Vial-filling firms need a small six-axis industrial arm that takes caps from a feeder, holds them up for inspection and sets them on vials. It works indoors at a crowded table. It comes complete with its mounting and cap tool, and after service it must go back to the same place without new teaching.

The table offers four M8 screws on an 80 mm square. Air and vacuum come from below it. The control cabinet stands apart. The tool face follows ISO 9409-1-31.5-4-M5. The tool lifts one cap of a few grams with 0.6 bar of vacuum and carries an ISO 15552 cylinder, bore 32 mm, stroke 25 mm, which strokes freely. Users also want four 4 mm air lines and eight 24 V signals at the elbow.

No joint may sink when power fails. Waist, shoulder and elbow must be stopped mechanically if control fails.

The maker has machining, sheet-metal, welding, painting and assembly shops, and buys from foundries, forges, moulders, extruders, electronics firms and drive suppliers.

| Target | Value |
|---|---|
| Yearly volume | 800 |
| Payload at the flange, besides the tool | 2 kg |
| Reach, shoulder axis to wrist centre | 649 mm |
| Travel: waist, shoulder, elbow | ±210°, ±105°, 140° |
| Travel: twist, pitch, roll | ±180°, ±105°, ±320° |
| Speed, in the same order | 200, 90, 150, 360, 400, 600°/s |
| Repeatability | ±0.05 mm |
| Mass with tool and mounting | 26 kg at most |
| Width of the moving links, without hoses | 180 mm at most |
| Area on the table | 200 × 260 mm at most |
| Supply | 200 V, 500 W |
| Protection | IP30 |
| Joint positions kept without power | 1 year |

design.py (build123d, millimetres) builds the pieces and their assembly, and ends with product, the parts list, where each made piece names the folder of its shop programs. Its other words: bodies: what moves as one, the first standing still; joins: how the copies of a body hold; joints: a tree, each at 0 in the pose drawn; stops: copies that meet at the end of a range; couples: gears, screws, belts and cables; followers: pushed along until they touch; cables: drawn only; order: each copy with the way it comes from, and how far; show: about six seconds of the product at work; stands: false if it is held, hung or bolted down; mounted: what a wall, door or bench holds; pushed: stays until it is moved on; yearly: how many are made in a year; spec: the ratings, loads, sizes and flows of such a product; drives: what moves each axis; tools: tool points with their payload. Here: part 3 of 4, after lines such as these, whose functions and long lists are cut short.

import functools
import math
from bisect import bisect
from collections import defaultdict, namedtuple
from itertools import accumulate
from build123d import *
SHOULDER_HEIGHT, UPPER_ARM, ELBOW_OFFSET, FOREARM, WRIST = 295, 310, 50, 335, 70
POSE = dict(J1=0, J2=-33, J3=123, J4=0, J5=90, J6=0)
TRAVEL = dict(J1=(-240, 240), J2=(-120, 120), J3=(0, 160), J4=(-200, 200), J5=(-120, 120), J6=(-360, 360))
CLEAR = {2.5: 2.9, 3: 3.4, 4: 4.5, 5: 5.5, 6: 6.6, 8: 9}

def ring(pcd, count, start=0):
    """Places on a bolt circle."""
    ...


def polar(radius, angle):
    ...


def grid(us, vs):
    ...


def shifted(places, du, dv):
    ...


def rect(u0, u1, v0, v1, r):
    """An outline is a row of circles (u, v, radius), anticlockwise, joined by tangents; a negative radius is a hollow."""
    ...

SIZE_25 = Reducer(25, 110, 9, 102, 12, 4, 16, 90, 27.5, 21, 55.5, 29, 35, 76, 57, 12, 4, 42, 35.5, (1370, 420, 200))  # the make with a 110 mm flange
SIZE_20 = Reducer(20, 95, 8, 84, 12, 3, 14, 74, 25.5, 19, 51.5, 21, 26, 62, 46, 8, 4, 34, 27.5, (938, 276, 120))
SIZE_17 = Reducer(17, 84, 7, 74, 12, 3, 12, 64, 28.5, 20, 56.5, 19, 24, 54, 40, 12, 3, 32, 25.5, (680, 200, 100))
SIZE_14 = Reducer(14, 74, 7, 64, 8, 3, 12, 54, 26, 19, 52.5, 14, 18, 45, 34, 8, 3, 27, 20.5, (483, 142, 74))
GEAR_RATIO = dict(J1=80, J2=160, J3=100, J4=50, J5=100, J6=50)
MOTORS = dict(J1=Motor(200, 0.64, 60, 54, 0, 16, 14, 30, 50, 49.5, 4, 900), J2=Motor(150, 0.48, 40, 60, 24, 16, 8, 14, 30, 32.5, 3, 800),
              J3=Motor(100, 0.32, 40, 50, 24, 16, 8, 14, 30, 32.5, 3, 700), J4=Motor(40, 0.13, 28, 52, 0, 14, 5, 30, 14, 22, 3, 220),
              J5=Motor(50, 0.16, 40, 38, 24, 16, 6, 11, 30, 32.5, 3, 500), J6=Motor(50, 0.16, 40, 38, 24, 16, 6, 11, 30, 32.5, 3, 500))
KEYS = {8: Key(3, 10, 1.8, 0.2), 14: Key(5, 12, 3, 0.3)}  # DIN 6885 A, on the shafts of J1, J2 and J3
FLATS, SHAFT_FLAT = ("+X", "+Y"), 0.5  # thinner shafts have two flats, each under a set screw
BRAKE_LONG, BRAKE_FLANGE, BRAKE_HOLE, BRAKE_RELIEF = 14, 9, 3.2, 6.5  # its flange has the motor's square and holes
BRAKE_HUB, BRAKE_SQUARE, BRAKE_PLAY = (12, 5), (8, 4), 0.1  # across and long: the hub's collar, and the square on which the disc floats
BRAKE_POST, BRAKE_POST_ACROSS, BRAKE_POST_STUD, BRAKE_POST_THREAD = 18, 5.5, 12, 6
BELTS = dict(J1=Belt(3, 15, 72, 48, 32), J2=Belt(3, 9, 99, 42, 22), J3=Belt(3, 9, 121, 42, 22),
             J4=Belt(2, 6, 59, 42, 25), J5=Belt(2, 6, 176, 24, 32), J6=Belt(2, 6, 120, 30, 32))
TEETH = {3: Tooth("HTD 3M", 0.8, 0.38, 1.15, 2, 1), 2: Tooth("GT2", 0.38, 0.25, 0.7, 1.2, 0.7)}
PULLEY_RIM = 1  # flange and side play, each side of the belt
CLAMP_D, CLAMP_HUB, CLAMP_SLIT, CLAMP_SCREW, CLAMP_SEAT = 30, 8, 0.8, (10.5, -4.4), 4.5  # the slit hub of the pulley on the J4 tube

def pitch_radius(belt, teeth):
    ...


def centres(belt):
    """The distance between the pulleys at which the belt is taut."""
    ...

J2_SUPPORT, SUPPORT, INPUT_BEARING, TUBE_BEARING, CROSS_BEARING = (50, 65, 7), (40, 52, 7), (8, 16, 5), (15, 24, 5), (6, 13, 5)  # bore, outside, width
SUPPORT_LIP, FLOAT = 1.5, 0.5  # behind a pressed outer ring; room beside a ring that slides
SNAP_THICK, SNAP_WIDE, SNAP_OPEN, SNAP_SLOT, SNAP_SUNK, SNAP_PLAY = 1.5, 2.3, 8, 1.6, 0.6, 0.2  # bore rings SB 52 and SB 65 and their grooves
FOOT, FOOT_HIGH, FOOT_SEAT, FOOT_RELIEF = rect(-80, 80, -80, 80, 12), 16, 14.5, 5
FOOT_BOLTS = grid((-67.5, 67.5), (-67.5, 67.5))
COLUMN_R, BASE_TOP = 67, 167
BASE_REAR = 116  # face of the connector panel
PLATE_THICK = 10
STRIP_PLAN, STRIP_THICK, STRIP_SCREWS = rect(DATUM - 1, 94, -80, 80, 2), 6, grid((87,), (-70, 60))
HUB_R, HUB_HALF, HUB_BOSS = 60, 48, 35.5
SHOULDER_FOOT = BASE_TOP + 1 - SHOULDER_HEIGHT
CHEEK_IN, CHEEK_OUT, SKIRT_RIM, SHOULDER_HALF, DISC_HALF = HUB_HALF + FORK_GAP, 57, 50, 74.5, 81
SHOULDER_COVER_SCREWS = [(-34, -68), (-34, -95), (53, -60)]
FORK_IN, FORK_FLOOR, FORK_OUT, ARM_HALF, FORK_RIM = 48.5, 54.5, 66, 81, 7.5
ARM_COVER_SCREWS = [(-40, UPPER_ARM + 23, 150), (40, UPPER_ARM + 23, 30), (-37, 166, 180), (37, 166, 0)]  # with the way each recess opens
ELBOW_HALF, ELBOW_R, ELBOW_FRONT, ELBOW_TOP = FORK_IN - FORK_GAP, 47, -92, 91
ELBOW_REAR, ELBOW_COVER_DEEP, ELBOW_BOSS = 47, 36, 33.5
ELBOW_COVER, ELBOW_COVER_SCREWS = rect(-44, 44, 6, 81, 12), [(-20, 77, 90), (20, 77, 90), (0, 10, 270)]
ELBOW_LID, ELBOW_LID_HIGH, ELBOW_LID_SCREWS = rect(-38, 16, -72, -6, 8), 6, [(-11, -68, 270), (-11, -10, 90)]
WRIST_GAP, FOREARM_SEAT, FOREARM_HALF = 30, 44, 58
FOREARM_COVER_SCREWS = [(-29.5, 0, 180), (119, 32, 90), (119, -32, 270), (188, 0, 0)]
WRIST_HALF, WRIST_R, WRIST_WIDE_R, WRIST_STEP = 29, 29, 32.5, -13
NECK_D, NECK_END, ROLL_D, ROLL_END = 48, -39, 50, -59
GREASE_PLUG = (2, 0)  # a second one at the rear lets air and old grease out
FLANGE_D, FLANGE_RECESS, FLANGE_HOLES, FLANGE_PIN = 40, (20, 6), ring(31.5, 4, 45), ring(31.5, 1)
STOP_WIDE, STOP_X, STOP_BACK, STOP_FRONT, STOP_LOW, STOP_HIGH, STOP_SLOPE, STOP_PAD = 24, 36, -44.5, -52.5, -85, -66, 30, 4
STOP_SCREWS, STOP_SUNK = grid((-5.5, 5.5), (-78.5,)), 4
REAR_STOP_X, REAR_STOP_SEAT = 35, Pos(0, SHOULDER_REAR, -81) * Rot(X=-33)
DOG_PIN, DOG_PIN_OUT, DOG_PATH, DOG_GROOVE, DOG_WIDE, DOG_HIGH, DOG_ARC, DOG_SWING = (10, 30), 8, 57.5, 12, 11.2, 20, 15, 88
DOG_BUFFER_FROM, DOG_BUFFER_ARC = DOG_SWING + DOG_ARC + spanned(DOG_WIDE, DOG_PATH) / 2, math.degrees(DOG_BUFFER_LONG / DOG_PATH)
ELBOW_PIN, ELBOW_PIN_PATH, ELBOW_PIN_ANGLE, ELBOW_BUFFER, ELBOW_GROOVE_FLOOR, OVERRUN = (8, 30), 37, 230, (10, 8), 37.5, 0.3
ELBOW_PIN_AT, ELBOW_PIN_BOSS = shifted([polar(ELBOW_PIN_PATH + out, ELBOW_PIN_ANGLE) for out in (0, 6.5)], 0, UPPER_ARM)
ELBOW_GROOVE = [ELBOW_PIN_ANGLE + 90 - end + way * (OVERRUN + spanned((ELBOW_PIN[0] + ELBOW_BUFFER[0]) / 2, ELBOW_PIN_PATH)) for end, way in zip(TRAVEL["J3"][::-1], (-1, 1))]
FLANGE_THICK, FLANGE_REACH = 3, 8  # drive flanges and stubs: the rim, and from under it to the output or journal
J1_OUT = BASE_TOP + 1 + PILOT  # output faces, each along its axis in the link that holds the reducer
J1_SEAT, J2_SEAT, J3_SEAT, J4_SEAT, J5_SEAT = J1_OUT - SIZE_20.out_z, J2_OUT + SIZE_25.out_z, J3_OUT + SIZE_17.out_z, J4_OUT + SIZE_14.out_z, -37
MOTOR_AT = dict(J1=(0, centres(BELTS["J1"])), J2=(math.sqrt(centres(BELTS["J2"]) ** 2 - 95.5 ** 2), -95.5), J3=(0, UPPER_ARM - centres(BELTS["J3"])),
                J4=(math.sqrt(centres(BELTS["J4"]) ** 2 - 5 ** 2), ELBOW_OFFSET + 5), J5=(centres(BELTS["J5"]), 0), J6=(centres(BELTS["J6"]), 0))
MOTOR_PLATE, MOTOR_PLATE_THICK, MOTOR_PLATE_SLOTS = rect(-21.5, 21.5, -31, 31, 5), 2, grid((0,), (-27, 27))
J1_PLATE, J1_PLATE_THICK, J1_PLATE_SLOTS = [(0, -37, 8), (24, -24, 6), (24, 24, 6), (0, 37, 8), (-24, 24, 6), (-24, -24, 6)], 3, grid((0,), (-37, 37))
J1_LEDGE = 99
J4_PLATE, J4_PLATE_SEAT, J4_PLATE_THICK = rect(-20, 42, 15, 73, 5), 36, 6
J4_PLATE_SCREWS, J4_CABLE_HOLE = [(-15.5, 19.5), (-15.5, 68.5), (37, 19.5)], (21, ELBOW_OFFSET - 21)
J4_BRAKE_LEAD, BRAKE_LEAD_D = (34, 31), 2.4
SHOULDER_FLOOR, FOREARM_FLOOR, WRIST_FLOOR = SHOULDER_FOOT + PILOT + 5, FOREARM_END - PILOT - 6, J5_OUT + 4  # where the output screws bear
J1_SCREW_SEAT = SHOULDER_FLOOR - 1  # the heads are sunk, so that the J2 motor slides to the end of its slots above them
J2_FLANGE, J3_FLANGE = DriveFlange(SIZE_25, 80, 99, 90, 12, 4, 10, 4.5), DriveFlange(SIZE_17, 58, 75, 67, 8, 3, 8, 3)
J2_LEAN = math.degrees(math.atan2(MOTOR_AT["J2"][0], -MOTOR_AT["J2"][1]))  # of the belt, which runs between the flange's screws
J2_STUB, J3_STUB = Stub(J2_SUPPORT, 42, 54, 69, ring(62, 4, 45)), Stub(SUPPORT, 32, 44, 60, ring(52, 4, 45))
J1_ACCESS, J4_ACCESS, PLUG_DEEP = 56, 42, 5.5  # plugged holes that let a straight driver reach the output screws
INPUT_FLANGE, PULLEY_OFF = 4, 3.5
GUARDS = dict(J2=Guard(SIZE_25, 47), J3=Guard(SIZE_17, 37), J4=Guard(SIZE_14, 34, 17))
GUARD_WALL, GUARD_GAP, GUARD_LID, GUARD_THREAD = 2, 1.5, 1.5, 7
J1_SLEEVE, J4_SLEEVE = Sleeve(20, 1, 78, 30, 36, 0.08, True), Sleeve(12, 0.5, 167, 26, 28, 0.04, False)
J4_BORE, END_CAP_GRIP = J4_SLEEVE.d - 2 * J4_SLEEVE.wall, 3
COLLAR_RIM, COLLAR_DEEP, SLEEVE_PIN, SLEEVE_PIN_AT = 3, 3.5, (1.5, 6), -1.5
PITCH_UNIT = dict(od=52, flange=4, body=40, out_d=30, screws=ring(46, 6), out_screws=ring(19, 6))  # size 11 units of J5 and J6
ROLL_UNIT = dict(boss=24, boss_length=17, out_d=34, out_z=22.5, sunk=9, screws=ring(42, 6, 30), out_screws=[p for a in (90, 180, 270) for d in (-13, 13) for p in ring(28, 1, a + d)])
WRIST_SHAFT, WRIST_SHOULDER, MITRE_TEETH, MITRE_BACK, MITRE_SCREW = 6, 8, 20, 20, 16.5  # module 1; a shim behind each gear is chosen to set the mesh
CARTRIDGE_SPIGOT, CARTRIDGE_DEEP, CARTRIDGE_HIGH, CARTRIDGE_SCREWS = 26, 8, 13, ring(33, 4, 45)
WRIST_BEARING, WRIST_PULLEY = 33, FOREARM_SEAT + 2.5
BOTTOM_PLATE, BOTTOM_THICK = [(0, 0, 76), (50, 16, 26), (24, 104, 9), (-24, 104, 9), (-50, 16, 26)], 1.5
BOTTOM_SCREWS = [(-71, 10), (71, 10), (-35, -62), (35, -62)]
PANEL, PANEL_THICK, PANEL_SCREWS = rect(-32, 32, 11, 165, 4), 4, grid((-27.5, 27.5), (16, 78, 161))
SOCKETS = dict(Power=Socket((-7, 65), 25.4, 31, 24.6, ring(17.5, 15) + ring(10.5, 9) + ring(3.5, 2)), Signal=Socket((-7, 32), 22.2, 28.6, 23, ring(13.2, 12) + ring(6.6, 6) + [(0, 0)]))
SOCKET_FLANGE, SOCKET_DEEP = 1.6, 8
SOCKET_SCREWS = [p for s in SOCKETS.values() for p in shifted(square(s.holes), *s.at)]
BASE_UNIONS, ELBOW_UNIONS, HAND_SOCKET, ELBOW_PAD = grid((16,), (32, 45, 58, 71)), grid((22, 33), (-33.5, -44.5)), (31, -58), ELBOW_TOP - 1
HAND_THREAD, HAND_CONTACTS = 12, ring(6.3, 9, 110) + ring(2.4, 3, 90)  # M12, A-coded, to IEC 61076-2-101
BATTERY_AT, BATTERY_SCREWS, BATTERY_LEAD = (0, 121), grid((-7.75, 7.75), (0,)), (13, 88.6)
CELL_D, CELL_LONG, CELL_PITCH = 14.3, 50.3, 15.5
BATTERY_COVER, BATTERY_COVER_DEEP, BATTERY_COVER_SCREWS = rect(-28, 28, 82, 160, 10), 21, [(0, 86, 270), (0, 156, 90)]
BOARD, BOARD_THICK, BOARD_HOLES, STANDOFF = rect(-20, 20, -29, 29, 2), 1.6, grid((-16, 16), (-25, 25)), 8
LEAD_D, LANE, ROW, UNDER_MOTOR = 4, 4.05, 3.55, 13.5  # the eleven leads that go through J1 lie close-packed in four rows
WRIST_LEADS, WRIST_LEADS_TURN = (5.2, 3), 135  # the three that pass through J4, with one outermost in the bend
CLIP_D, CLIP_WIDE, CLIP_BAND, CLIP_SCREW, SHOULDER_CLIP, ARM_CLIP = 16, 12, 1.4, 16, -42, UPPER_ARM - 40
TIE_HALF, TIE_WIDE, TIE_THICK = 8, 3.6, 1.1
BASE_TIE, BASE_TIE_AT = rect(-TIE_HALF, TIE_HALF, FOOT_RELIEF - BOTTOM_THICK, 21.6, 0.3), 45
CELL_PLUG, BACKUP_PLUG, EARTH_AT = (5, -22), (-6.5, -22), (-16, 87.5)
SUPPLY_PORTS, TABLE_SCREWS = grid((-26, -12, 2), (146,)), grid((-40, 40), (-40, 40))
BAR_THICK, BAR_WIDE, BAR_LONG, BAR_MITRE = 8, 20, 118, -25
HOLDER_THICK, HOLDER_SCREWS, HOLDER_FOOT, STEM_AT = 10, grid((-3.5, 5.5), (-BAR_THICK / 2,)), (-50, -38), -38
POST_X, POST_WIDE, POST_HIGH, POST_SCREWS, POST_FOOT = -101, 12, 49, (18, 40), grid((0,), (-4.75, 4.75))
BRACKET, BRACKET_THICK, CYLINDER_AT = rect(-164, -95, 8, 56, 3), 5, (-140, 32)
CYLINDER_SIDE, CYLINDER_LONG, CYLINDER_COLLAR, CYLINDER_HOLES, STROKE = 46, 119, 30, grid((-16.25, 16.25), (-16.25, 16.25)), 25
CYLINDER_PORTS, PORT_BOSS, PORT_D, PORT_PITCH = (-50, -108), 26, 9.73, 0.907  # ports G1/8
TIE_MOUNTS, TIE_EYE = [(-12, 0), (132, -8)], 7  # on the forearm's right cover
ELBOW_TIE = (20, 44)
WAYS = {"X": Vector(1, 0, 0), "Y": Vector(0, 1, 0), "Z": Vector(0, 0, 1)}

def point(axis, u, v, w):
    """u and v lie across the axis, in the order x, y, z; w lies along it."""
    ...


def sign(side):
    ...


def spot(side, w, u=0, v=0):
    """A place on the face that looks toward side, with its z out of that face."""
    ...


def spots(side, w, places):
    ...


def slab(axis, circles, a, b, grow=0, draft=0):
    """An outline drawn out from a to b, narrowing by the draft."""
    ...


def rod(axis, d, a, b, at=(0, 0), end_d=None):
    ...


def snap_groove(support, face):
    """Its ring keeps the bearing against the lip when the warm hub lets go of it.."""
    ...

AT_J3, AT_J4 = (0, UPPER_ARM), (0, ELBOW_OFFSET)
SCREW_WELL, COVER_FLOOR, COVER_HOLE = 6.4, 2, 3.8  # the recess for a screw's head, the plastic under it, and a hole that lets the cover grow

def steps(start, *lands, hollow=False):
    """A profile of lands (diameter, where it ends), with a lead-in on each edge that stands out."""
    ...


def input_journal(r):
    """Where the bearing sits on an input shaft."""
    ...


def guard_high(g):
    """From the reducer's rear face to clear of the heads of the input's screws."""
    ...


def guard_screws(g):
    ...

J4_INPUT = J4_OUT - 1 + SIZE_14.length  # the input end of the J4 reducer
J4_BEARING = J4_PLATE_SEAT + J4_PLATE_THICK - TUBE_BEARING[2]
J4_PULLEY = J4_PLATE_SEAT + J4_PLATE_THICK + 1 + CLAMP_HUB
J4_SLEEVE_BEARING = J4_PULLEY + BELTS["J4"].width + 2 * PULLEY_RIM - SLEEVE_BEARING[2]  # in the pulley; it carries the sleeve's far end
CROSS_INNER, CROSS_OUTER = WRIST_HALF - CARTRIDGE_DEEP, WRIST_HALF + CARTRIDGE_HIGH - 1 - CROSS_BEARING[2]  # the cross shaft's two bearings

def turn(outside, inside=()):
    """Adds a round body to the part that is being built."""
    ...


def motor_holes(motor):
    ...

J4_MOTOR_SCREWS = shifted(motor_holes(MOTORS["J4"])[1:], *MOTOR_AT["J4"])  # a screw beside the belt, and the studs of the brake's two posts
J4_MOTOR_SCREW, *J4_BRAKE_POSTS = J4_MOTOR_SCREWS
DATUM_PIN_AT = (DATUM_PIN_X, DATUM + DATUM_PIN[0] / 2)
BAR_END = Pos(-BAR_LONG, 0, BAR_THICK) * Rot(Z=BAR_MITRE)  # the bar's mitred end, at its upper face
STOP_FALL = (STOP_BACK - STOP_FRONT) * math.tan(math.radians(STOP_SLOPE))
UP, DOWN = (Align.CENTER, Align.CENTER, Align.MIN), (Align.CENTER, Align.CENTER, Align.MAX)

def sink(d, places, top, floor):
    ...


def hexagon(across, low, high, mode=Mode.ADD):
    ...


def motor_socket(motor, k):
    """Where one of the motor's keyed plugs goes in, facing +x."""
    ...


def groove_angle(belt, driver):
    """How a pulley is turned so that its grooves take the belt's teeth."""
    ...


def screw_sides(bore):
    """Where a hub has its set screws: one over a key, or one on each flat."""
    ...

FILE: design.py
def make_hand_socket():
    with BuildPart() as socket:
        turn([(HAND_THREAD - 1, -8), (HAND_THREAD, -7.5), (HAND_THREAD, 0), (14, 0), (14, 10)])
        hexagon(15, 0, 3)
        sink(HAND_THREAD, [(0, 0)], 10, 1)  # the plug screws in here
        add(rod("Z", 8.4, 1, 9.5))
        sink(0.8, HAND_CONTACTS, 9.5, 3)
        sink(1, [(0, 4.2)], 9.5, 1)  # keyway
    return socket.part


UNION_HIGH, UNION_DEEP = 9, 9


def make_air_union():
    with BuildPart() as union:
        turn([(7, -UNION_DEEP), (8, 0.5 - UNION_DEEP), (8, 0), (9.8, 0), (9.8, UNION_HIGH - 2), (6, UNION_HIGH - 2), (6, UNION_HIGH - 1), (8, UNION_HIGH - 1), (8, UNION_HIGH)])
        Hole(2.05)
    return union.part


def make_air_fitting():
    with BuildPart() as fitting:
        turn([(8.6, -6), (PORT_D, -5.5), (PORT_D, 0), (9.8, 0), (9.8, 12), (6, 12), (6, 13), (8, 13), (8, 14)])
        hexagon(10, 0, 6)
        Hole(1.25)
        sink(4.1, [(0, 0)], 14, 3)
    return fitting.part


def make_battery_holder():
    with BuildPart() as holder:
        Box(3 * CELL_PITCH + 1, CELL_LONG + 5, 11, align=UP)
        add([rod("Y", CELL_D, -CELL_LONG / 2, CELL_LONG / 2, (k * CELL_PITCH, 1.6 + CELL_D / 2)) for k in (-1, 0, 1)], mode=Mode.SUBTRACT)
        with Locations((0, 0, 1.5)):
            Box(3 * CELL_PITCH + 1, 24, 11, align=UP, mode=Mode.SUBTRACT)  # leaves two clips for each cell
        sink(CLEAR[3], BATTERY_SCREWS, 2, 0)
    return holder.part


def make_cell():
    with BuildPart() as cell:
        turn([(CELL_D - 0.8, 0), (CELL_D, 0.5), (CELL_D, CELL_LONG - 1.7), (CELL_D - 0.8, CELL_LONG - 1.2), (5.1, CELL_LONG - 1.2), (5.1, CELL_LONG)])
    return cell.part


def make_bush(hole, panel):
    with BuildPart() as bush:
        turn([(hole - 0.6, -panel - 1.5), (hole + 0.7, -panel - 0.1), (hole - 0.1, -panel - 0.1), (hole - 0.1, 0), (hole + 2, 0), (hole + 2, 1)], [(hole - 2, -panel - 1.5), (hole - 2, 1)])
        with Locations((0, 0, -0.5)), PolarLocations(0, 2, angular_range=180):
            Box(hole + 2, 1, panel + 2, align=DOWN, mode=Mode.SUBTRACT)
    return bush.part


def ribbed(hole):
    ribs = [(d, z - PLUG_DEEP + k * 1.5) for k in (0, 1) for d, z in ((hole - 0.1, 0.6), (hole + 0.6, 1.6), (hole - 0.1, 1.6))]
    return [(hole - 1, -PLUG_DEEP), *ribs, (hole - 0.1, 0)]


def make_blanking_plug(hole):
    with BuildPart() as cap:
        turn(ribbed(hole))
        sink(hole - 2.6, [(0, 0)], -1.2, -PLUG_DEEP)
    return cap.part


def make_guard_cap(hole):
    with BuildPart() as cap:
        turn([*ribbed(hole), (hole + 2.4, 0), (hole + 2.4, 0.5), (hole + 0.4, GUARD_LID)])
        sink(hole - 2.4, [(0, 0)], 0, -PLUG_DEEP)
    return cap.part


def make_sleeve_end_cap():
    d = J4_SLEEVE.d
    with BuildPart() as cap:
        turn([(d + 2, -END_CAP_GRIP), (d + 2, 0.6), (d + 1.2, 1)], [(d - 0.3, -END_CAP_GRIP), (d - 0.3, 0), (J4_BORE - 0.4, 0), (J4_BORE - 0.4, 0.4), (J4_BORE + 0.8, 1)])
    return cap.part


def make_earth_ring_terminal():
    with BuildPart() as terminal:
        add([slab("Z", [(0, 0, 4), (9, 0, 1.8)], 0, 0.8), rod("X", 3.4, 6, 12, (0, 1.8))])
        sink(4.3, [(0, 0)], 1, 0)
    return terminal.part


def make_tie_mount():
    """A self-adhesive pad with its cable tie and the tie's uncut tail."""
    with BuildPart() as mount:
        add(slab("Z", rect(-10, 10, -10, 10, 2), 0, 2))
        add(rod("X", 12, -1.8, 1.8, (0, TIE_EYE)))
        with Locations((0, 4.5, 4)):
            Box(3, 40, 1, align=(Align.CENTER, Align.MIN, Align.CENTER))
        add(rod("X", 9.6, -2, 2, (0, TIE_EYE)), mode=Mode.SUBTRACT)
    return mount.part


def make_harness_clip():
    # A P-clip round a bundle that runs along y; its two legs are drawn as one
    high = CLIP_D / 2 + CLIP_BAND
    with BuildPart() as clip:
        add(rod("Y", 2 * high, -CLIP_WIDE / 2, CLIP_WIDE / 2, (0, high)))
        Box(CLIP_SCREW + 6, CLIP_WIDE, 2 * CLIP_BAND, align=(Align.MIN, Align.CENTER, Align.MIN))
        fillet(clip.edges().filter_by(Axis.Z).group_by(Axis.X)[-1], 0.4 * CLIP_WIDE)
        add(rod("Y", CLIP_D, -CLIP_WIDE, CLIP_WIDE, (0, high)), mode=Mode.SUBTRACT)
        sink(5.3, [(CLIP_SCREW, 0)], 0, high)
    return clip.part


def make_harness_tie():
    with BuildPart() as tie:
        add(slab("Y", BASE_TIE, -TIE_WIDE / 2, TIE_WIDE / 2, TIE_THICK))
        add(slab("Y", rect(TIE_HALF + 0.9, TIE_HALF + 6, 14, 20, 0.8), -3, 3))  # ratchet head
        add(slab("Y", BASE_TIE, -TIE_WIDE, TIE_WIDE), mode=Mode.SUBTRACT)
    return tie.part


def make_j4_lead_grip():
    bore = J4_BORE
    with BuildPart() as grip:
        turn([(bore - 0.4, -8), (bore + 0.5, -6.5), (bore + 0.1, -6.5), (bore + 0.1, 0), (bore + 4, 0), (bore + 4, 1.5)])
        sink(LEAD_D - 0.2, ring(*WRIST_LEADS), -8, 1.5)
    return grip.part


def make_cylinder_body():
    half, rear = CYLINDER_SIDE / 2, -CYLINDER_LONG
    with BuildPart() as body:
        add(slab("Z", rect(-half, half, -half, half, 5), 0, -30))  # front cap
        add(rod("Z", CYLINDER_SIDE - 3, -30, rear))
        add([rod("Z", 13, -30, rear, p) for p in CYLINDER_HOLES])
        add(slab("Z", rect(-half, half, -6, 6, 1), -30, rear + 14))  # rails of the sensor slots
        add([slab("Z", rect(u - 2.5, u + 2.5, -2, 2, 0.5), -30, rear + 14) for u in (-half, half)], mode=Mode.SUBTRACT)
        add(slab("Z", rect(-7, 7, 10, PORT_BOSS, 2), -42, rear))
        Cylinder(CYLINDER_COLLAR / 2, 18, align=UP)
        sink(35, [(0, 0)], rear, rear + 2)
        sink(32, [(0, 0)], -48, -68 - STROKE)
        sink(12.1, [(0, 0)], 18, -50)
        sink(6, CYLINDER_HOLES, 0, -16)
        sink(6, CYLINDER_HOLES, rear, rear + 16)
        for z, room in zip(CYLINDER_PORTS, (-52, -90)):  # each port leads to its end of the bore
            add([rod("Y", PORT_D, PORT_BOSS, PORT_BOSS - 8, (0, z)), rod("Y", 3, PORT_BOSS, 11, (0, z)), rod("Z", 2.5, z, room, (0, 13))], mode=Mode.SUBTRACT)
    return body.part


def make_cylinder_rod():
    with BuildPart() as piston:
        turn(steps(-68 - STROKE, (31.9, -48 - STROKE), (12, 26), (10, 48)))
    return piston.part

STEM_TOP, STEM_END = 22, -38  # from the holder's underside


def make_suction_stem():
    with BuildPart() as stem:
        turn([(8, STEM_END), (8, STEM_END + 5), (5, STEM_END + 6), (5, -28), (8, -27), (8, 0), (6, 0), (6, STEM_TOP)])
        hexagon(10, -3, 0)
        sink(2, [(0, 0)], STEM_TOP, STEM_END)
        sink(3, [(0, 0)], STEM_TOP, STEM_TOP - 4)
        sink(5, [(0, 0)], STEM_END, STEM_END + 4.5)
    return stem.part


def make_suction_cup():
    with BuildPart() as cup:
        turn([(12, -14), (8, -10), (10, -8), (10, -5), (8, -4), (8, 0), (5, 0), (5, 4)], [(11, -14), (2, -9.5), (2, 4)])
    return cup.part


def make_air_elbow():
    with BuildPart() as elbow:
        turn([(3, -3), (3, 0), (7, 0), (7, 10), (6, 11)])
        add(rod("X", 7.5, 0, 13, (0, 7)))
        add([rod("X", 4.1, 4, 13, (0, 7)), rod("X", 2, 0, 5, (0, 7)), rod("Z", 1.5, -3, 7.5)], mode=Mode.SUBTRACT)
    return elbow.part


# ================================================================ where everything goes, and in what order
BASE = Pos(0, 0, PLATE_THICK)
SHOULDER = BASE * Rot(Z=POSE["J1"]) * Pos(0, 0, SHOULDER_HEIGHT)
ARM = SHOULDER * Rot(X=POSE["J2"])
ELBOW = ARM * Pos(0, 0, UPPER_ARM) * Rot(X=POSE["J3"] - 90)
FORE = ELBOW * Pos(0, -FOREARM, ELBOW_OFFSET) * Rot(Y=-POSE["J4"])
HAND = FORE * Rot(X=POSE["J5"] - 90)
TOOL = HAND * Pos(0, 0, -WRIST) * Rot(Z=-POSE["J6"])
PLACES, BODIES, JOINS, JOINTS, COUPLES = defaultdict(list), defaultdict(list), [], [], []


def way(frame, side="+Z"):
    return [round(v, 6) for v in Plane(frame * spot(side, 0)).z_dir]


def where(frame, *local):
    return [round(v, 3) for v in (frame * Pos(*local or (0, 0, 0))).position]


def put(piece, body, *places):
    """Places copies of a piece on a body, and gives their names."""
    names = [f"{piece}-{len(PLACES[piece]) + k + 1}" for k in range(len(places))]
    PLACES[piece] += places
    BODIES[body] += names
    return names


def step(names, frame, side="+Z", travel=30):
    return {"put": names, "from": way(frame, side), "travel": travel}


def then(first, frame, side, travel=30):
    """The step with a second move on its way out."""
    return {"put": first["put"], "path": [[v * first["travel"] for v in first["from"]], [v * travel for v in way(frame, side)]]}


def fit(piece, body, frame, side="+Z", travel=30):
    return step(put(piece, body, frame), frame, side, travel)


def fasten(piece, body, frame, side, level, places):
    return step(put(piece, body, *[frame * s for s in spots(side, level, places)]), frame, side)


def screw(m, length):
    return f"Screw M{m}x{length}, thread lock"


def aside(name, steps, frame, side="+Z", travel=120):
    """What is built on the bench and goes in as one."""
    return [{"group": name, "steps": steps}, step(["@" + name], frame, side, travel)]


def last(piece):
    return f"{piece}-{len(PLACES[piece])}"


def clock(piece, frame):
    """Turns a piece's last copy about its axis until it stands as the frame does."""
    PLACES[piece][-1] = Location(PLACES[piece][-1].position, frame.orientation)


def join(first, second, how):
    JOINS.append([last(first), last(second), how])


def hinge(name, on, moves, frame, side="+Z"):
    limits = {"range": [end - POSE[name] for end in TRAVEL[name]]} if name in TRAVEL else {}
    JOINTS.append({"name": name, "type": "hinge", "on": on, "moves": moves, "at": where(frame), "axis": way(frame, side), **limits})


def bearing(name, outer_body, inner_body, frame, side="+Z", travel=30):
    return step(put(f"{name} outer ring", outer_body, frame) + put(f"{name} inner ring", inner_body, frame), frame, side, travel)


def thin_bearing(name, outer_body, inner_body, frame, side="+Z", travel=30):
    rings = bearing(name, outer_body, inner_body, frame, side, travel)
    return {**rings, "put": rings["put"] + put(f"{name} balls", outer_body, frame)}


def snap_ring(axis, body, link, support, face):
    return fit(f"{axis} snap ring", body, link * spot("-X", snap_groove(support, face).floor + SNAP_THICK), travel=110)


def wheel(piece, body, frame, shaft, radius, middle, side="+Z"):
    """A pulley or gear on its shaft: with a key and a set screw over it, or with a set screw on each of two flats."""
    steps, length, tip = [fit(piece, body, frame, side)], 4, shaft / 2 - SHAFT_FLAT
    if key := KEYS.get(shaft):
        steps.insert(0, fit(f"Parallel key {key.side}x{key.length}", body, frame * spot("+X", shaft / 2 - key.sunk, 0, middle) * Rot(Z=90), travel=12))
        length, tip = 3, shaft / 2 - key.sunk + key.side
    screws = [fit(f"Set screw M3x{length}, thread lock", body, frame * spot(out, tip + length - 0.01, 0, middle), travel=radius - tip + 1) for out in screw_sides(shaft)]
    return steps + [then(screw, frame, side) for screw in screws]


def reducer(axis, housing_body, output_body, frame, ratio):
    names = [put(f"{axis} reducer {part}", body, frame)[0] for part, body in (("housing", housing_body), ("output", output_body), ("wave generator", f"{axis} input"))]
    COUPLES.append({"follows": f"{axis} input", "drive": axis, "ratio": ratio, "between": [names[2], names[ratio < 0]], "unit": True})  # a housing that turns goes with the input
    return names


def input_guard(axis, body, frame):
    rear = frame * spot("-Z", -GUARDS[axis].reducer.depth)
    return [fit(f"{axis} input guard", body, rear, travel=120), fasten(screw(3, 8), body, rear, "+Z", GUARD_WALL, guard_screws(GUARDS[axis]))]


def hollow_reducer(axis, r, housing_body, output_body, frame, ratio):
    steps = [step(reducer(axis, housing_body, output_body, frame, ratio), frame, travel=80)]
    return [*(aside(f"{axis} reducer", steps + input_guard(axis, housing_body, frame), frame) if axis in GUARDS else steps),
            fasten(screw(r.m, r.screw_length), housing_body, frame, "+Z", r.flange, ring(r.pcd, r.screws))]


def motor(axis, body, frame):
    hinge(f"{axis} rotor", body, f"{axis} rotor", frame)
    parts = [("stator", body), ("rotor", f"{axis} rotor"), ("encoder", body)] + [("brake", body)] * bool(MOTORS[axis].brake)
    return step([put(f"{axis} motor {part}", on, frame)[0] for part, on in parts], frame, "-Z")


PULLEYS = {axis: [f"Pulley {TEETH[b.pitch].name.split()[-1]} {teeth}" for teeth in (b.driven, b.driver)] for axis, b in BELTS.items()}
ON_BELT = defaultdict(dict)


def belt_line(link, side, level, at, motor_at):
    """On the driven pulley's inner face, with x toward the motor."""
    axis = side[-1]
    return link * Plane(point(axis, *at, level), point(axis, motor_at[0] - at[0], motor_at[1] - at[1], 0), WAYS[axis] * sign(side)).location


def pulley_frame(axis, line, driver):
    return line * Pos(driver * centres(BELTS[axis]), 0) * Rot(Z=groove_angle(BELTS[axis], driver))


def pulley(axis, line, driver, body, shaft):
    belt = BELTS[axis]
    steps = wheel(PULLEYS[axis][driver], body, pulley_frame(axis, line, driver), shaft, pitch_radius(belt, belt.driver if driver else belt.driven) + PULLEY_RIM, belt.width / 2 + PULLEY_RIM)
    ON_BELT[axis][driver] = last(PULLEYS[axis][driver])
    return steps


def motor_pulley(axis, line):
    clock(f"{axis} motor rotor", pulley_frame(axis, line, 1))
    return pulley(axis, line, 1, f"{axis} rotor", MOTORS[axis].shaft)


def lay_belt(axis, body, line, driven):
    names = put(f"{axis} belt", body, line * Pos(0, 0, PULLEY_RIM))
    COUPLES.append({"follows": f"{axis} rotor", "drive": driven, "between": [ON_BELT[axis][1], ON_BELT[axis][0]], "belt": names[0]})
    return {"put": names, "in_place": "wound"}  # an endless belt, laid over both pulleys before the motor is drawn back and tightened


def side_motor(axis, body, link, side, level, turn, line, pair, driven, socket_turn=0):
    """A 40 mm motor on its slotted plate, put through the link's side, and its belt."""
    frame = link * spot(side, level, *MOTOR_AT[axis]) * Rot(Z=turn)
    return [*aside(f"{axis} motor", [motor(axis, body, frame * Rot(Z=socket_turn)), fit("Motor plate", body, frame),
                                     fasten(screw(3, 8), body, frame, "+Z", MOTOR_PLATE_THICK, motor_holes(MOTORS[axis])[pair]),
                                     *motor_pulley(axis, line)], frame),
            fasten(screw(3, 8), body, frame, "+Z", MOTOR_PLATE_THICK, MOTOR_PLATE_SLOTS), lay_belt(axis, body, line, driven)]


def close_fork(axis, body, link, flange, left, line):
    """The drive flange goes in through the left cheek, and the input shaft through the right one."""
    r, spinning = flange.reducer, f"{axis} input"
    clock(f"{axis} reducer output", left)
    clock(f"{axis} reducer wave generator", pulley_frame(axis, line, 0))
    shaft = PLACES[f"{axis} reducer wave generator"][0] * Pos(0, 0, r.out_z + 1 - r.length)
    hinge(spinning, body, spinning, left, "-Z")
    steps = [fit(f"{axis} drive flange", body, left, travel=40),
             fasten(screw(r.out_m, 12), body, left, "+Z", FLANGE_THICK - flange.sunk, ring(r.out_pcd, r.out_screws)),
             fasten(screw(flange.m, flange.screw_length), body, left, "+Z", FLANGE_THICK, ring(flange.pcd, flange.screws)),
             *aside(f"{axis} input shaft", [fit(f"{axis} input shaft", spinning, shaft), bearing("Input bearing", body, spinning, shaft * Pos(0, 0, input_journal(r)))], shaft, "-Z", 160),
             fasten(screw(3, 8), spinning, shaft, "-Z", -INPUT_FLANGE, ring(r.in_pcd, 6)),
             fit(f"{axis} guard cap", link, PLACES[f"{axis} input guard"][0] * Pos(0, 0, guard_high(GUARDS[axis])), travel=70),
             *pulley(axis, line, 0, spinning, INPUT_BEARING[0])]
    join(f"{axis} guard cap", f"{axis} input guard", "press")
    join("Input bearing inner ring", f"{axis} input shaft", "press")
    return steps


def support(piece, shape, body, frame):
    return [fit(piece, body, frame), fasten(screw(3, 8), body, frame, "+Z", FLANGE_THICK, shape.screws)]


def harness_clip(body, link, face, along):
    frame = link * spot("+X", face, 0, along)
    stack = [("Washer M5", 0), ("Lock washer M5", 1), ("Clip screw", 2.2)]
    return [fit("Harness clip", body, frame), *(fit(piece, body, frame * Pos(CLIP_SCREW, 0, 2 * CLIP_BAND + up)) for piece, up in stack)]


def sleeve(axis, tube, body, frame):
    steps = [fit(f"{axis} sleeve collar", body, frame), fit(f"{axis} cable sleeve", body, frame * Pos(0, 0, COLLAR_RIM), "-Z")]
    if tube.pinned:
        steps.append(fit("Sleeve pin", body, frame * spot("+X", tube.d / 2 - tube.wall, 0, SLEEVE_PIN_AT)))
        join("Sleeve pin", f"{axis} sleeve collar", "press")
    join(f"{axis} cable sleeve", f"{axis} sleeve collar", "press")
    return aside(f"{axis} sleeve", steps, frame, travel=450)


def cover(piece, body, frame, side, seat, screws, by="Cover screw, nylon patch"):
    return [fit(piece, body, frame, side, 40), fasten(by, body, frame, side, seat + sign(side) * COVER_FLOOR, screws)]


J1_MOTOR = BASE * spot("+Z", J1_LEDGE - J1_PLATE_THICK, *MOTOR_AT["J1"]) * Rot(Z=90)
PANEL_FRAME = BASE * spot("-Y", BASE_REAR + PANEL_THICK)
EARTH = PANEL_FRAME * Pos(*EARTH_AT, PANEL_THICK) * Rot(Z=-20)


def build_base():
    unit, line = BASE * Pos(0, 0, J1_SEAT), belt_line(BASE, "+Z", J1_OUT + 1 - SIZE_20.length - BELTS["J1"].width - 2 * PULLEY_RIM, (0, 0), MOTOR_AT["J1"])
    hinge("J1", "base", "shoulder", unit)
    hinge("J1 input", "base", "J1 input", unit)
    driven, track = pulley_frame("J1", line, 0), BASE * Pos(0, 0, BASE_TOP - DOG_HIGH)
    steps = [fit("Base", "base", BASE), *hollow_reducer("J1", SIZE_20, "base", "shoulder", unit, -GEAR_RATIO["J1"]),
             fit(PULLEYS["J1"][0], "J1 input", driven, "-Z", 130), fasten(screw(3, 20), "J1 input", driven, "-Z", 1, ring(SIZE_20.in_pcd, 6))]
    clock("J1 reducer wave generator", driven)
    ON_BELT["J1"][0] = last(PULLEYS["J1"][0])
    steps += [*aside("J1 motor", [motor("J1", "base", J1_MOTOR), fit("J1 motor plate", "base", J1_MOTOR),
                                  fasten(screw(4, 8), "base", J1_MOTOR, "+Z", J1_PLATE_THICK, motor_holes(MOTORS["J1"])),
                                  *motor_pulley("J1", line)], J1_MOTOR, "-Z", 130),
              fasten(screw(4, 10), "base", J1_MOTOR, "-Z", 0, J1_PLATE_SLOTS), lay_belt("J1", "base", line, "J1 input"),
              step(put("J1 stop buffer", "base", *[track * Rot(Z=90 + turn) for turn in (DOG_BUFFER_FROM, -DOG_BUFFER_FROM - DOG_BUFFER_ARC)]), track),
              fit("J1 stop slider", "stop slider", track)]
    JOINS.extend([f"J1 stop buffer-{k}", "Base-1", "glue"] for k in (1, 2))  # at their far ends
    hinge("stop slider", "base", "stop slider", BASE * Pos(0, 0, BASE_TOP - DOG_HIGH / 2))
    JOINTS[-1]["range"] = [-DOG_SWING, DOG_SWING]
    return steps


def close_base():
    """The panel comes with the harness, which goes up through the J1 sleeve while the base is still open below."""
    board, holder = PANEL_FRAME * Pos(*BATTERY_AT, STANDOFF), BASE * spot("+Y", BASE_REAR + PANEL_THICK, *BATTERY_AT)
    steps = [*aside("panel", [fit("Connector panel", "base", PANEL_FRAME),
                              step(put("Standoff", "base", *[board * s for s in spots("+Z", -STANDOFF, BOARD_HOLES)]), PANEL_FRAME, "-Z"),
                              *(fasten(f"{name} socket", "base", PANEL_FRAME, "-Z", 0, [s.at]) for name, s in SOCKETS.items()),
                              fasten("Button screw M3x6, nylon patch", "base", PANEL_FRAME, "-Z", -SOCKET_FLANGE, SOCKET_SCREWS),
                              fasten("Air union", "base", PANEL_FRAME, "-Z", 0, BASE_UNIONS), fasten("Union nut", "base", PANEL_FRAME, "+Z", PANEL_THICK, BASE_UNIONS),
                              fasten("Battery lead bush", "base", PANEL_FRAME, "-Z", 0, [BATTERY_LEAD]),
                              fit("Earth ring terminal", "base", EARTH), fit("Earth lock washer", "base", EARTH * Pos(0, 0, 0.8)), fit("Earth screw", "base", EARTH * Pos(0, 0, 2)),
                              fit("Battery board", "base", board), fasten("Button screw M3x6, nylon patch", "base", board, "+Z", BOARD_THICK, BOARD_HOLES),
                              fit("Battery holder", "base", holder), fasten("Button screw M3x6, nylon patch", "base", PANEL_FRAME, "-Z", -1.5, shifted(BATTERY_SCREWS, *BATTERY_AT))], PANEL_FRAME, "-Z", 40),
             fasten(screw(3, 10), "base", PANEL_FRAME, "-Z", 0, PANEL_SCREWS),
             step(put("Encoder battery", "base", *[holder * spot("+Y", -CELL_LONG / 2, k * CELL_PITCH, 1.6 + CELL_D / 2) for k in (-1, 0, 1)]), holder),
             *cover("Battery cover", "base", BASE, "+Y", BASE_REAR + PANEL_THICK, BATTERY_COVER_SCREWS, "Button screw M3x6, nylon patch"),
             fit("Bottom plate", "base", BASE * Pos(0, 0, FOOT_RELIEF - BOTTOM_THICK), "-Z"),
             fasten("Button screw M3x6, nylon patch", "base", BASE, "-Z", FOOT_RELIEF - BOTTOM_THICK, BOTTOM_SCREWS),
             {"put": put("Harness tie", "base", BASE * Pos(0, BASE_TIE_AT)), "in_place": "tied"}]
    join("Harness tie", "Bottom plate", "tie")
    join("Battery lead bush", "Connector panel", "snap")
    JOINS.extend([f"Standoff-{k}", "Connector panel-1", "press"] for k in (1, 2, 3, 4))
    JOINS.extend([f"Encoder battery-{k}", "Battery holder-1", "snap"] for k in (1, 2, 3))
    return steps


def build_shoulder():
    steps = [fit("Shoulder", "shoulder", SHOULDER), fit("J1 stop pin", "shoulder", SHOULDER * Pos(0, -DOG_PATH, SHOULDER_FOOT - DOG_PIN_OUT), "-Z")]
    join("J1 stop pin", "Shoulder", "press")
    for x in (-STOP_X, STOP_X):
        block = SHOULDER * Pos(x, 0, 0)
        steps += [fit("Stop block", "shoulder", block, "-Y"), fasten("Stop screw, thread lock", "shoulder", block, "-Y", STOP_FRONT + STOP_SUNK, STOP_SCREWS),
                  fit("Stop buffer", "shoulder", block * Pos(0, (STOP_FRONT + STOP_BACK) / 2, STOP_HIGH - STOP_FALL / 2) * Rot(X=STOP_SLOPE))]
        join("Stop buffer", "Stop block", "glue")
    for x in (-REAR_STOP_X, REAR_STOP_X):
        steps.append(fit("Stop buffer", "shoulder", SHOULDER * Pos(x, 0, 0) * REAR_STOP_SEAT))
        join("Stop buffer", "Shoulder", "glue")
    steps = [*aside("shoulder", steps, SHOULDER, travel=30), fasten(screw(4, 10), "shoulder", SHOULDER, "+Z", J1_SCREW_SEAT, ring(SIZE_20.out_pcd, SIZE_20.out_screws)),
             *sleeve("J1", J1_SLEEVE, "shoulder", SHOULDER * Pos(0, 0, SHOULDER_FLOOR)), fit("Shoulder blanking cap", "shoulder", SHOULDER * Pos(0, 0, -HUB_R - 2.8))]
    join("Shoulder blanking cap", "Shoulder", "press")
    join("J1 sleeve collar", "Shoulder", "press")
    return steps


def build_upper_arm():
    hinge("J2", "shoulder", "upper arm", SHOULDER, "+X")
    left, line = SHOULDER * spot("-X", -CHEEK_OUT) * Rot(Z=-J2_LEAN), belt_line(SHOULDER, "-X", -CHEEK_OUT - PULLEY_OFF, (0, 0), MOTOR_AT["J2"])
    steps = aside("upper arm", [fit("Upper arm", "upper arm", ARM), thin_bearing("J2 support bearing", "upper arm", "shoulder", ARM * spot("-X", HUB_HALF - SUPPORT_LIP), travel=110),
                                snap_ring("J2", "upper arm", ARM, J2_SUPPORT, HUB_HALF),
                                *hollow_reducer("J2", SIZE_25, "upper arm", "shoulder", ARM * spot("-X", J2_SEAT), GEAR_RATIO["J2"] + 1)], SHOULDER, travel=140)
    join("J2 support bearing outer ring", "Upper arm", "press")
    join("J2 snap ring", "Upper arm", "snap")
    return [*steps, *close_fork("J2", "shoulder", "upper arm", J2_FLANGE, left, line),
            *support("J2 hollow stub", J2_STUB, "shoulder", SHOULDER * spot("+X", CHEEK_OUT)),
            *side_motor("J2", "shoulder", SHOULDER, "-X", -CHEEK_OUT, 90, line, slice(0, 4, 3), "J2 input", 90)]


J4_MOTOR = ELBOW * spot("+Y", J4_PLATE_SEAT, *MOTOR_AT["J4"]) * Rot(Z=90)


def build_elbow():
    unit, tube = ELBOW * spot("-Y", J4_SEAT, *AT_J4), ELBOW * spot("+Y", J4_INPUT, *AT_J4)
    hinge("J3", "upper arm", "elbow", ELBOW, "+X")
    hinge("J4", "elbow", "forearm", unit)
    hinge("J4 input", "elbow", "J4 input", unit)
    steps = aside("elbow", [
        fit("Elbow block", "elbow", ELBOW), thin_bearing("Support bearing", "elbow", "upper arm", ELBOW * spot("-X", ELBOW_HALF - SUPPORT_LIP), travel=110),
        snap_ring("J3", "elbow", ELBOW, SUPPORT, ELBOW_HALF),
        *hollow_reducer("J3", SIZE_17, "elbow", "upper arm", ELBOW * spot("-X", J3_SEAT), GEAR_RATIO["J3"] + 1),
        fasten("J3 stop buffer", "elbow", ELBOW, "+X", ELBOW_GROOVE_FLOOR, [polar(ELBOW_PIN_PATH, end) for end in ELBOW_GROOVE]),
        fasten("Air union", "elbow", ELBOW, "+Z", ELBOW_PAD, ELBOW_UNIONS), fasten("Hand socket", "elbow", ELBOW, "+Z", ELBOW_PAD, [HAND_SOCKET]),
        *aside("J4 reducer", [step(reducer("J4", "elbow", "forearm", unit, -GEAR_RATIO["J4"]), unit), fit("J4 input tube", "J4 input", tube),
                              fasten(screw(3, 8), "J4 input", tube, "+Z", INPUT_FLANGE, ring(SIZE_14.in_pcd, 6)), *input_guard("J4", "elbow", unit)], unit, travel=170),
        fasten(screw(3, 12), "elbow", unit, "+Z", SIZE_14.flange, ring(SIZE_14.pcd, SIZE_14.screws))], ARM)
    join("Support bearing outer ring", "Elbow block", "press")
    join("J3 snap ring", "Elbow block", "snap")
    JOINS.extend([f"J3 stop buffer-{k}", "Elbow block-1", "glue"] for k in (1, 2))
    left, line = ARM * spot("-X", -FORK_FLOOR, *AT_J3), belt_line(ARM, "-X", -FORK_FLOOR - PULLEY_OFF, AT_J3, MOTOR_AT["J3"])
    steps += [*close_fork("J3", "upper arm", "elbow", J3_FLANGE, left, line), *support("Hollow stub", J3_STUB, "upper arm", ARM * spot("+X", FORK_FLOOR, *AT_J3)),
              fasten("J3 stop pin", "upper arm", ARM, "+X", ELBOW_GROOVE_FLOOR + 1, [ELBOW_PIN_AT]),  # pressed in with a feeler behind the cheek
              *side_motor("J3", "upper arm", ARM, "-X", -FORK_FLOOR, 90, line, slice(1, 3), "J3 input")]
    join("J3 stop pin", "Upper arm", "press")
    return steps


def close_elbow():
    """The J4 motor is plugged in outside, on the loop in its leads, and slides home with its plate. Its brake goes on once the belt is taut."""
    twist, face = belt_line(ELBOW, "+Y", J4_PULLEY, AT_J4, MOTOR_AT["J4"]), J4_PLATE_SEAT + J4_PLATE_THICK
    driven, hub = pulley_frame("J4", twist, 0) * Rot(Z=180), pulley_frame("J4", twist, 1) * Pos(0, 0, BELTS["J4"].width + 2 * PULLEY_RIM)
    washers = face + 0.5
    brake = J4_MOTOR * Pos(0, 0, washers + BRAKE_POST - J4_PLATE_SEAT)
    steps = [*aside("J4 motor", [fit("J4 motor plate", "elbow", ELBOW * spot("-Y", face)), bearing("Tube bearing", "elbow", "J4 input", ELBOW * spot("+Y", J4_BEARING, *AT_J4)),
                                 fit("J4 lead grip", "elbow", ELBOW * spot("+Y", face, *J4_CABLE_HOLE) * Rot(Z=180 - WRIST_LEADS_TURN)),
                                 fasten("J4 lead bush", "elbow", ELBOW, "+Y", face, [J4_BRAKE_LEAD]), motor("J4", "elbow", J4_MOTOR),
                                 fasten("Washer M3", "elbow", ELBOW, "+Y", face, J4_MOTOR_SCREWS), fasten(screw(3, 12), "elbow", ELBOW, "+Y", washers, [J4_MOTOR_SCREW]),
                                 fasten("J4 brake post, thread lock", "elbow", ELBOW, "+Y", washers, J4_BRAKE_POSTS),
                                 *motor_pulley("J4", twist), *wheel("J4 brake hub", "J4 rotor", hub, MOTORS["J4"].shaft, BRAKE_HUB[0] / 2, BRAKE_HUB[1] / 2)], J4_MOTOR),
             fasten(screw(3, 12), "elbow", ELBOW, "+Y", face, J4_PLATE_SCREWS),
             *aside("J4 pulley", [fit(PULLEYS["J4"][0], "J4 input", driven), bearing("Sleeve bearing", "J4 input", "forearm", ELBOW * spot("+Y", J4_SLEEVE_BEARING, *AT_J4))], driven, travel=30),
             fasten(screw(3, 10), "J4 input", driven, "+Y", CLAMP_SEAT, [CLAMP_SCREW])]
    ON_BELT["J4"][0] = last(PULLEYS["J4"][0])
    join("J4 lead grip", "J4 motor plate", "press")
    join("J4 lead bush", "J4 motor plate", "snap")
    join("Tube bearing outer ring", "J4 motor plate", "press")
    join("Sleeve bearing outer ring", PULLEYS["J4"][0], "glue")
    join(PULLEYS["J4"][0], "J4 input tube", "clamp")
    steps += [lay_belt("J4", "elbow", twist, "J4 input"), step(put("J4 brake body", "elbow", brake) + put("J4 brake disc", "J4 rotor", brake), brake),
              fasten(screw(3, 14), "elbow", ELBOW, "+Y", washers + BRAKE_POST + BRAKE_FLANGE, J4_BRAKE_POSTS)]
    clock("J4 brake disc", hub)
    return steps


def build_forearm():
    mouth = FOREARM_FLOOR - COLLAR_RIM
    steps = [fit("Forearm", "forearm", FORE, "-Y"), fasten(screw(3, 10), "forearm", FORE, "-Y", FOREARM_FLOOR, ring(SIZE_14.out_pcd, SIZE_14.out_screws)),
             *sleeve("J4", J4_SLEEVE, "forearm", FORE * spot("-Y", FOREARM_FLOOR)), fit("Sleeve end cap", "forearm", FORE * spot("+Y", mouth + J4_SLEEVE.length)),
             fit("J4 lead grip", "forearm", FORE * spot("-Y", mouth) * Rot(Z=WRIST_LEADS_TURN)), fit("Forearm blanking cap", "forearm", FORE * spot("-Y", 41.5), travel=90)]
    join("Forearm blanking cap", "Forearm", "press")
    join("J4 sleeve collar", "Forearm", "press")
    join("J4 lead grip", "J4 cable sleeve", "press")
    join("Sleeve end cap", "J4 cable sleeve", "press")
    return steps


def mitre_gear(body, frame):
    return [fit("Gear shim", body, frame * Pos(0, 0, MITRE_BACK), "-Z"), *wheel("Mitre gear", body, frame, WRIST_SHAFT, MITRE_TEETH / 2 + 1, MITRE_SCREW, "-Z")]


def build_wrist():
    pitch, roll, cross = FORE * spot("+X", J5_SEAT), HAND * spot("-Z", NECK_END), HAND * spot("+X", 0)
    hinge("J5", "forearm", "wrist", FORE, "+X")
    hinge("J5 input", "forearm", "J5 input", pitch)
    hinge("J6", "wrist", "flange", roll)  # with J5 bent past 60 degrees this tool meets the forearm between J6 = 45 and 155: the cell's program keeps out of that zone
    hinge("J6 input", "wrist", "J6 input", roll)
    hinge("cross shaft", "wrist", "cross shaft", cross * Pos(0, 0, WRIST_HALF))
    left, right = (belt_line(FORE, side, sign(side) * WRIST_PULLEY, (0, 0), MOTOR_AT[axis]) for side, axis in (("-X", "J5"), ("+X", "J6")))
    cartridge, flange = cross * Pos(0, 0, WRIST_HALF), TOOL * spot("-Z", 0)
    phase = groove_angle(BELTS["J6"], 0)  # of the cross shaft's flats
    cross_gear, roll_gear = cross * Rot(Z=phase), HAND * spot("-Z", 0) * Rot(Z=180 / MITRE_TEETH - phase)
    steps = [
        *aside("wrist", [fit("Wrist housing", "wrist", HAND), *(fasten("Grease plug", "wrist", HAND, side, sign(side) * (WRIST_R - 1), [GREASE_PLUG]) for side in ("-Y", "+Y"))], FORE, "-Y", 80),
        step(reducer("J5", "forearm", "wrist", pitch, -GEAR_RATIO["J5"]), pitch, "-Z"),
        fasten(screw(2.5, 10), "forearm", pitch, "-Z", -PITCH_UNIT["flange"], PITCH_UNIT["screws"]),
        fasten(screw(3, 8), "wrist", HAND, "+X", WRIST_FLOOR, PITCH_UNIT["out_screws"]),
        *aside("J6 reducer", [step(reducer("J6", "wrist", "flange", roll, -GEAR_RATIO["J6"]), roll), *mitre_gear("J6 input", roll_gear)], roll, travel=50),
        fasten(screw(2.5, 16), "wrist", roll, "+Z", NECK_END - ROLL_END - ROLL_UNIT["sunk"], ROLL_UNIT["screws"]),
        fit("Tool flange", "flange", flange), fasten(screw(2.5, 10), "flange", flange, "+Z", -3, ROLL_UNIT["out_screws"])]
    shaft = [fit("Cross shaft", "cross shaft", cross_gear)]
    housing = fit("Gear cartridge", "wrist", cartridge)
    for level, side in ((CROSS_INNER, "-Z"), (CROSS_OUTER, "+Z")):
        shaft.append(bearing("Cross shaft bearing", "wrist", "cross shaft", cross * Pos(0, 0, level), side))
        join("Cross shaft bearing inner ring", "Cross shaft", "press")
    join("Cross shaft bearing outer ring", "Gear cartridge", "glue")  # the outer bearing locates the shaft, against the lip; the inner one floats
    steps += [*aside("gear cartridge", [housing, thin_bearing("Support bearing", "forearm", "wrist", FORE * spot("+X", WRIST_BEARING), "-Z"), *aside("cross shaft", shaft, cross, "-Z", 50),
                                        fit("Cross shaft seal", "wrist", cartridge * Pos(0, 0, CARTRIDGE_HIGH)), *mitre_gear("cross shaft", cross_gear)], cross, travel=50),
              fasten(screw(3, 20), "wrist", cartridge, "+Z", CARTRIDGE_HIGH, CARTRIDGE_SCREWS)]
    join("Support bearing inner ring", "Gear cartridge", "press")
    join("Cross shaft seal", "Gear cartridge", "press")
    clock("J6 reducer wave generator", roll_gear)
    # J5 also turns this train, by its own angle at the cross shaft, and the controller takes that off; the couples leave it out
    COUPLES.append({"follows": "cross shaft", "drive": "J6 input", "ratio": -1, "between": ["Mitre gear-2", "Mitre gear-1"]})
    clock("J5 reducer wave generator", pulley_frame("J5", left, 0) * Rot(Z=90) * Rot(X=180))
    return [*steps, *pulley("J5", left, 0, "J5 input", WRIST_SHAFT), *side_motor("J5", "forearm", FORE, "-X", -FOREARM_SEAT, 0, left, slice(1, 3), "J5 input"),
            *pulley("J6", right, 0, "cross shaft", WRIST_SHAFT), *side_motor("J6", "forearm", FORE, "+X", FOREARM_SEAT, 0, right, slice(1, 3), "cross shaft")]


def close_covers():
    steps = [*harness_clip("shoulder", SHOULDER, CHEEK_OUT, SHOULDER_CLIP), *harness_clip("upper arm", ARM, FORK_FLOOR, ARM_CLIP),
             *cover("Shoulder belt cover", "shoulder", SHOULDER, "-X", -CHEEK_OUT, SHOULDER_COVER_SCREWS),
             *cover("Shoulder cable cover", "shoulder", SHOULDER, "+X", CHEEK_OUT, SHOULDER_COVER_SCREWS),
             *cover("Elbow cover", "elbow", ELBOW, "+Y", ELBOW_REAR, ELBOW_COVER_SCREWS),
             *cover("Elbow lid", "elbow", ELBOW, "+Z", ELBOW_PAD, ELBOW_LID_SCREWS, "Button screw M3x6, nylon patch")]
    for turn in (180, 0):
        steps += cover("Arm cover", "upper arm", ARM * Rot(Z=turn), "+X", FORK_OUT, ARM_COVER_SCREWS)
        steps += cover("Forearm cover", "forearm", FORE * Rot(Y=turn), "+X", FOREARM_SEAT, FOREARM_COVER_SCREWS)
    for place in TIE_MOUNTS:
        steps.append(fit("Tie mount", "forearm", FORE * spot("+X", FOREARM_HALF, *place)))
        join("Tie mount", "Forearm cover", "glue")
    steps.append(fit("Tie mount", "elbow", ELBOW * spot("+Y", ELBOW_REAR + ELBOW_COVER_DEEP, *ELBOW_TIE) * Rot(Z=90)))
    join("Tie mount", "Elbow cover", "glue")  # each by its own adhesive pad
    return steps


def bolt_down(base):
    steps = [fit("Mounting plate", "base", Location()), fasten("Dowel pin", "base", BASE, "+Z", -8, [DATUM_PIN_AT])]
    join("Dowel pin", "Mounting plate", "press")
    return [*steps, fit("Locating strip", "base", BASE), fasten(screw(5, 12), "base", BASE, "+Z", STRIP_THICK, STRIP_SCREWS),
            fasten("Air union", "base", BASE, "+Z", 0, SUPPLY_PORTS), *aside("base", base, BASE, travel=30),
            *(then(fasten(piece, "base", BASE, "+Z", FOOT_SEAT + up, bolts), BASE, side)
              for piece, up in (("Washer M8", 0), ("Foot bolt, thread lock", 1.6)) for side, bolts in (("-X", FOOT_BOLTS[:2]), ("+X", FOOT_BOLTS[2:])))]

BAR = TOOL * Pos(0, 0, -BAR_THICK)
STEM = BAR * BAR_END * Pos(-HOLDER_THICK / 2, STEM_AT, HOLDER_FOOT[0]) * Rot(Z=-BAR_MITRE - 20)
CYLINDER = TOOL * spot("+Y", -BAR_WIDE / 2 - BRACKET_THICK, *CYLINDER_AT)


def build_tool():
    holder, bracket = BAR * BAR_END * spot("+X", -HOLDER_THICK), TOOL * spot("-Y", -BAR_WIDE / 2)
    steps = [fit("Tool bar", "flange", BAR), fit("Dowel pin", "flange", TOOL * Pos(*FLANGE_PIN[0], -6)), fit("Tool spigot", "flange", TOOL),
             fit("Stem holder", "flange", holder, "-Z"), fasten(screw(4, 16), "flange", holder, "-Z", 0, HOLDER_SCREWS),
             fit("Suction stem", "flange", STEM, "-Z"), fit("Lock nut M6", "flange", STEM * Pos(0, 0, HOLDER_FOOT[1] - HOLDER_FOOT[0])),
             fit("Suction cup", "flange", STEM * Pos(0, 0, STEM_END), "-Z"), fit("Air elbow", "flange", STEM * Pos(0, 0, STEM_TOP)),
             fit("Tool post", "flange", TOOL * Pos(POST_X, 0, 0)), fasten("Post screw, thread lock", "flange", BAR, "-Z", 2, shifted(POST_FOOT, POST_X, 0)),
             *aside("cylinder", [step(put("Air cylinder body", "flange", CYLINDER) + put("Air cylinder rod", "cylinder rod", CYLINDER), CYLINDER),
                                 fit("Cylinder bracket", "flange", bracket, "-Z", 40), fasten(screw(6, 12), "flange", CYLINDER, "+Z", BRACKET_THICK, CYLINDER_HOLES),
                                 fasten("Air fitting", "flange", CYLINDER, "+Y", PORT_BOSS, grid((0,), CYLINDER_PORTS))], TOOL, travel=70),
             fasten(screw(4, 10), "flange", bracket, "+Z", BRACKET_THICK, grid((POST_X,), POST_SCREWS))]
    join("Dowel pin", "Tool bar", "press")
    join("Tool spigot", "Tool bar", "press")
    JOINTS.append({"name": "cylinder", "type": "slide", "on": "flange", "moves": "cylinder rod", "at": where(CYLINDER), "axis": way(CYLINDER), "range": [0, STROKE]})
    return [*aside("tool", steps, TOOL, "-Z", 80), fasten("Tool screw, thread lock", "flange", BAR, "-Z", 0, FLANGE_HOLES)]


# The harness is threaded joint by joint, a lead at a time: through J1 as the base is closed, through each stub once it is in, and through J4 after its sleeve.
# Its plugs pass every bore. The order lists only the pieces
ORDER = [*bolt_down([*build_base(), *build_shoulder(), *close_base()]), *build_upper_arm(), *build_elbow(), *close_elbow(), *build_forearm(), *build_wrist(), *close_covers(), *build_tool()]


# ================================================================ the harness, and the tool's hoses
LINKS = {"base": BASE, "shoulder": SHOULDER, "upper arm": ARM, "elbow": ELBOW, "forearm": FORE, "flange": TOOL}
SHOULDER_DUCT, ARM_DUCT = (face + CLIP_BAND + CLIP_D / 2 for face in (CHEEK_OUT, FORK_FLOOR))  # under the right covers
TRUNK = [("shoulder", ROW / 3, -96, -1), ("shoulder", SHOULDER_DUCT, -96, -1), ("shoulder", SHOULDER_DUCT, 0, 1), ("upper arm", 25, 0, 1), ("upper arm", 21, 130, -0.4),
         ("upper arm", ARM_DUCT, 171, -0.4), ("upper arm", ARM_DUCT, UPPER_ARM, 1), ("elbow", 26.5, 0, 1)]  # link, x, z, and how the rows step there
PANEL_IN, STRAIGHT = BASE_REAR + PANEL_THICK - SOCKET_DEEP, 13
POWER, BUS_A, BUS_B = range(3)  # a motor's sockets


def on(body, *corners):
    return [(body, (LINKS[body] * Pos(*corner)).position) for corner in corners]


def cable(corners, finish="black rubber", d=LEAD_D):
    """Straight from corner to corner, and bent round each at three diameters."""
    ways = [(b - a).normalized() for (_, a), (_, b) in zip(corners, corners[1:])]
    through = [(*corners[0], ways[0])]
    for (body, at), before, after in zip(corners[1:], ways, ways[1:]):
        back = 3.02 * d * math.tan(math.radians(before.get_angle(after)) / 2)
        through += [(body, at - before * back, before), (body, at + after * back, after)]
    return {"d": d, "finish": finish, "through": [[body, list(at), list(heading)] for body, at, heading in [*through, (*corners[-1], ways[-1])]]}


def bundled(lane, row, first=0, end=None):
    """A lead's corners along a stretch of the trunk."""
    return [c for body, u, v, stagger in TRUNK[first:end] for c in on(body, (u + row * ROW, lane * LANE, v + stagger * row * ROW))]


def trunk(start, depth, lane, row, end=None):
    """From the rear of the base, under the J1 motor and up through the hollow joints."""
    (x, y, z), a, b = start, lane * LANE, row * ROW + TRUNK[0][1]
    inside = PANEL_IN - 13.5 - depth * LANE
    return on("base", start, (x, inside, z), (b, inside, UNDER_MOTOR + a), (b, a, UNDER_MOTOR + a)) + bundled(lane, row, 0, end)


def pin(socket, u, v):
    x, z = SOCKETS[socket].at
    return x + u, PANEL_IN, z + v


def plug(axis, body, k=POWER, straight=STRAIGHT):
    socket = PLACES[f"{axis} motor encoder"][0] * Pos(*motor_socket(MOTORS[axis], k))
    return [(body, (socket * Pos(x, 0, 0)).position) for x in (straight, 0)]


def through_j4(k, ahead):
    """Back through the J4 motor plate, round under the elbow cover and forward through the sleeve."""
    (u, v), (du, dv) = shifted(ring(*WRIST_LEADS, WRIST_LEADS_TURN - 180), *J4_CABLE_HOLE)[-k], ring(*WRIST_LEADS, WRIST_LEADS_TURN)[k]
    rear = ELBOW_REAR + ELBOW_COVER_DEEP - 5 - LEAD_D * bool(k)
    return on("elbow", (u, ahead, v), (u, rear, v), (du, rear, ELBOW_OFFSET + dv)) + on("forearm", (du, FOREARM_FLOOR - 20, dv))


def hose(points, finish="#1f74d0 plastic", d=LEAD_D):
    """Hangs in a smooth curve through its points."""
    at = [p for _, p in points]
    ways = [(b - a).normalized() for a, b in zip(at, at[1:])]
    spans = [(b - a).length for a, b in zip(at, at[1:])]
    headings = [ways[0], *((u * q + v * p).normalized() for u, v, p, q in zip(ways, ways[1:], spans, spans[1:])), ways[-1]]
    return {"d": d, "finish": finish, "through": [[body, list(p), list(heading)] for (body, p), heading in zip(points, headings)]}


HOSE_SLACK = [(45 * x - 20, 184 - 4 * k, 45 * z + 125, x, z) for k, (x, z) in enumerate(ring(2, 8, 225)[::-1] + ring(2, 1, 180))]  # a loose turn that J1 draws out
HOSE_TIE, HOSE_WRAP = (-14, -30, -74), [(-40, -34, -77), (-66, -36.5, -74.5), (-92, -39, -68.5)]
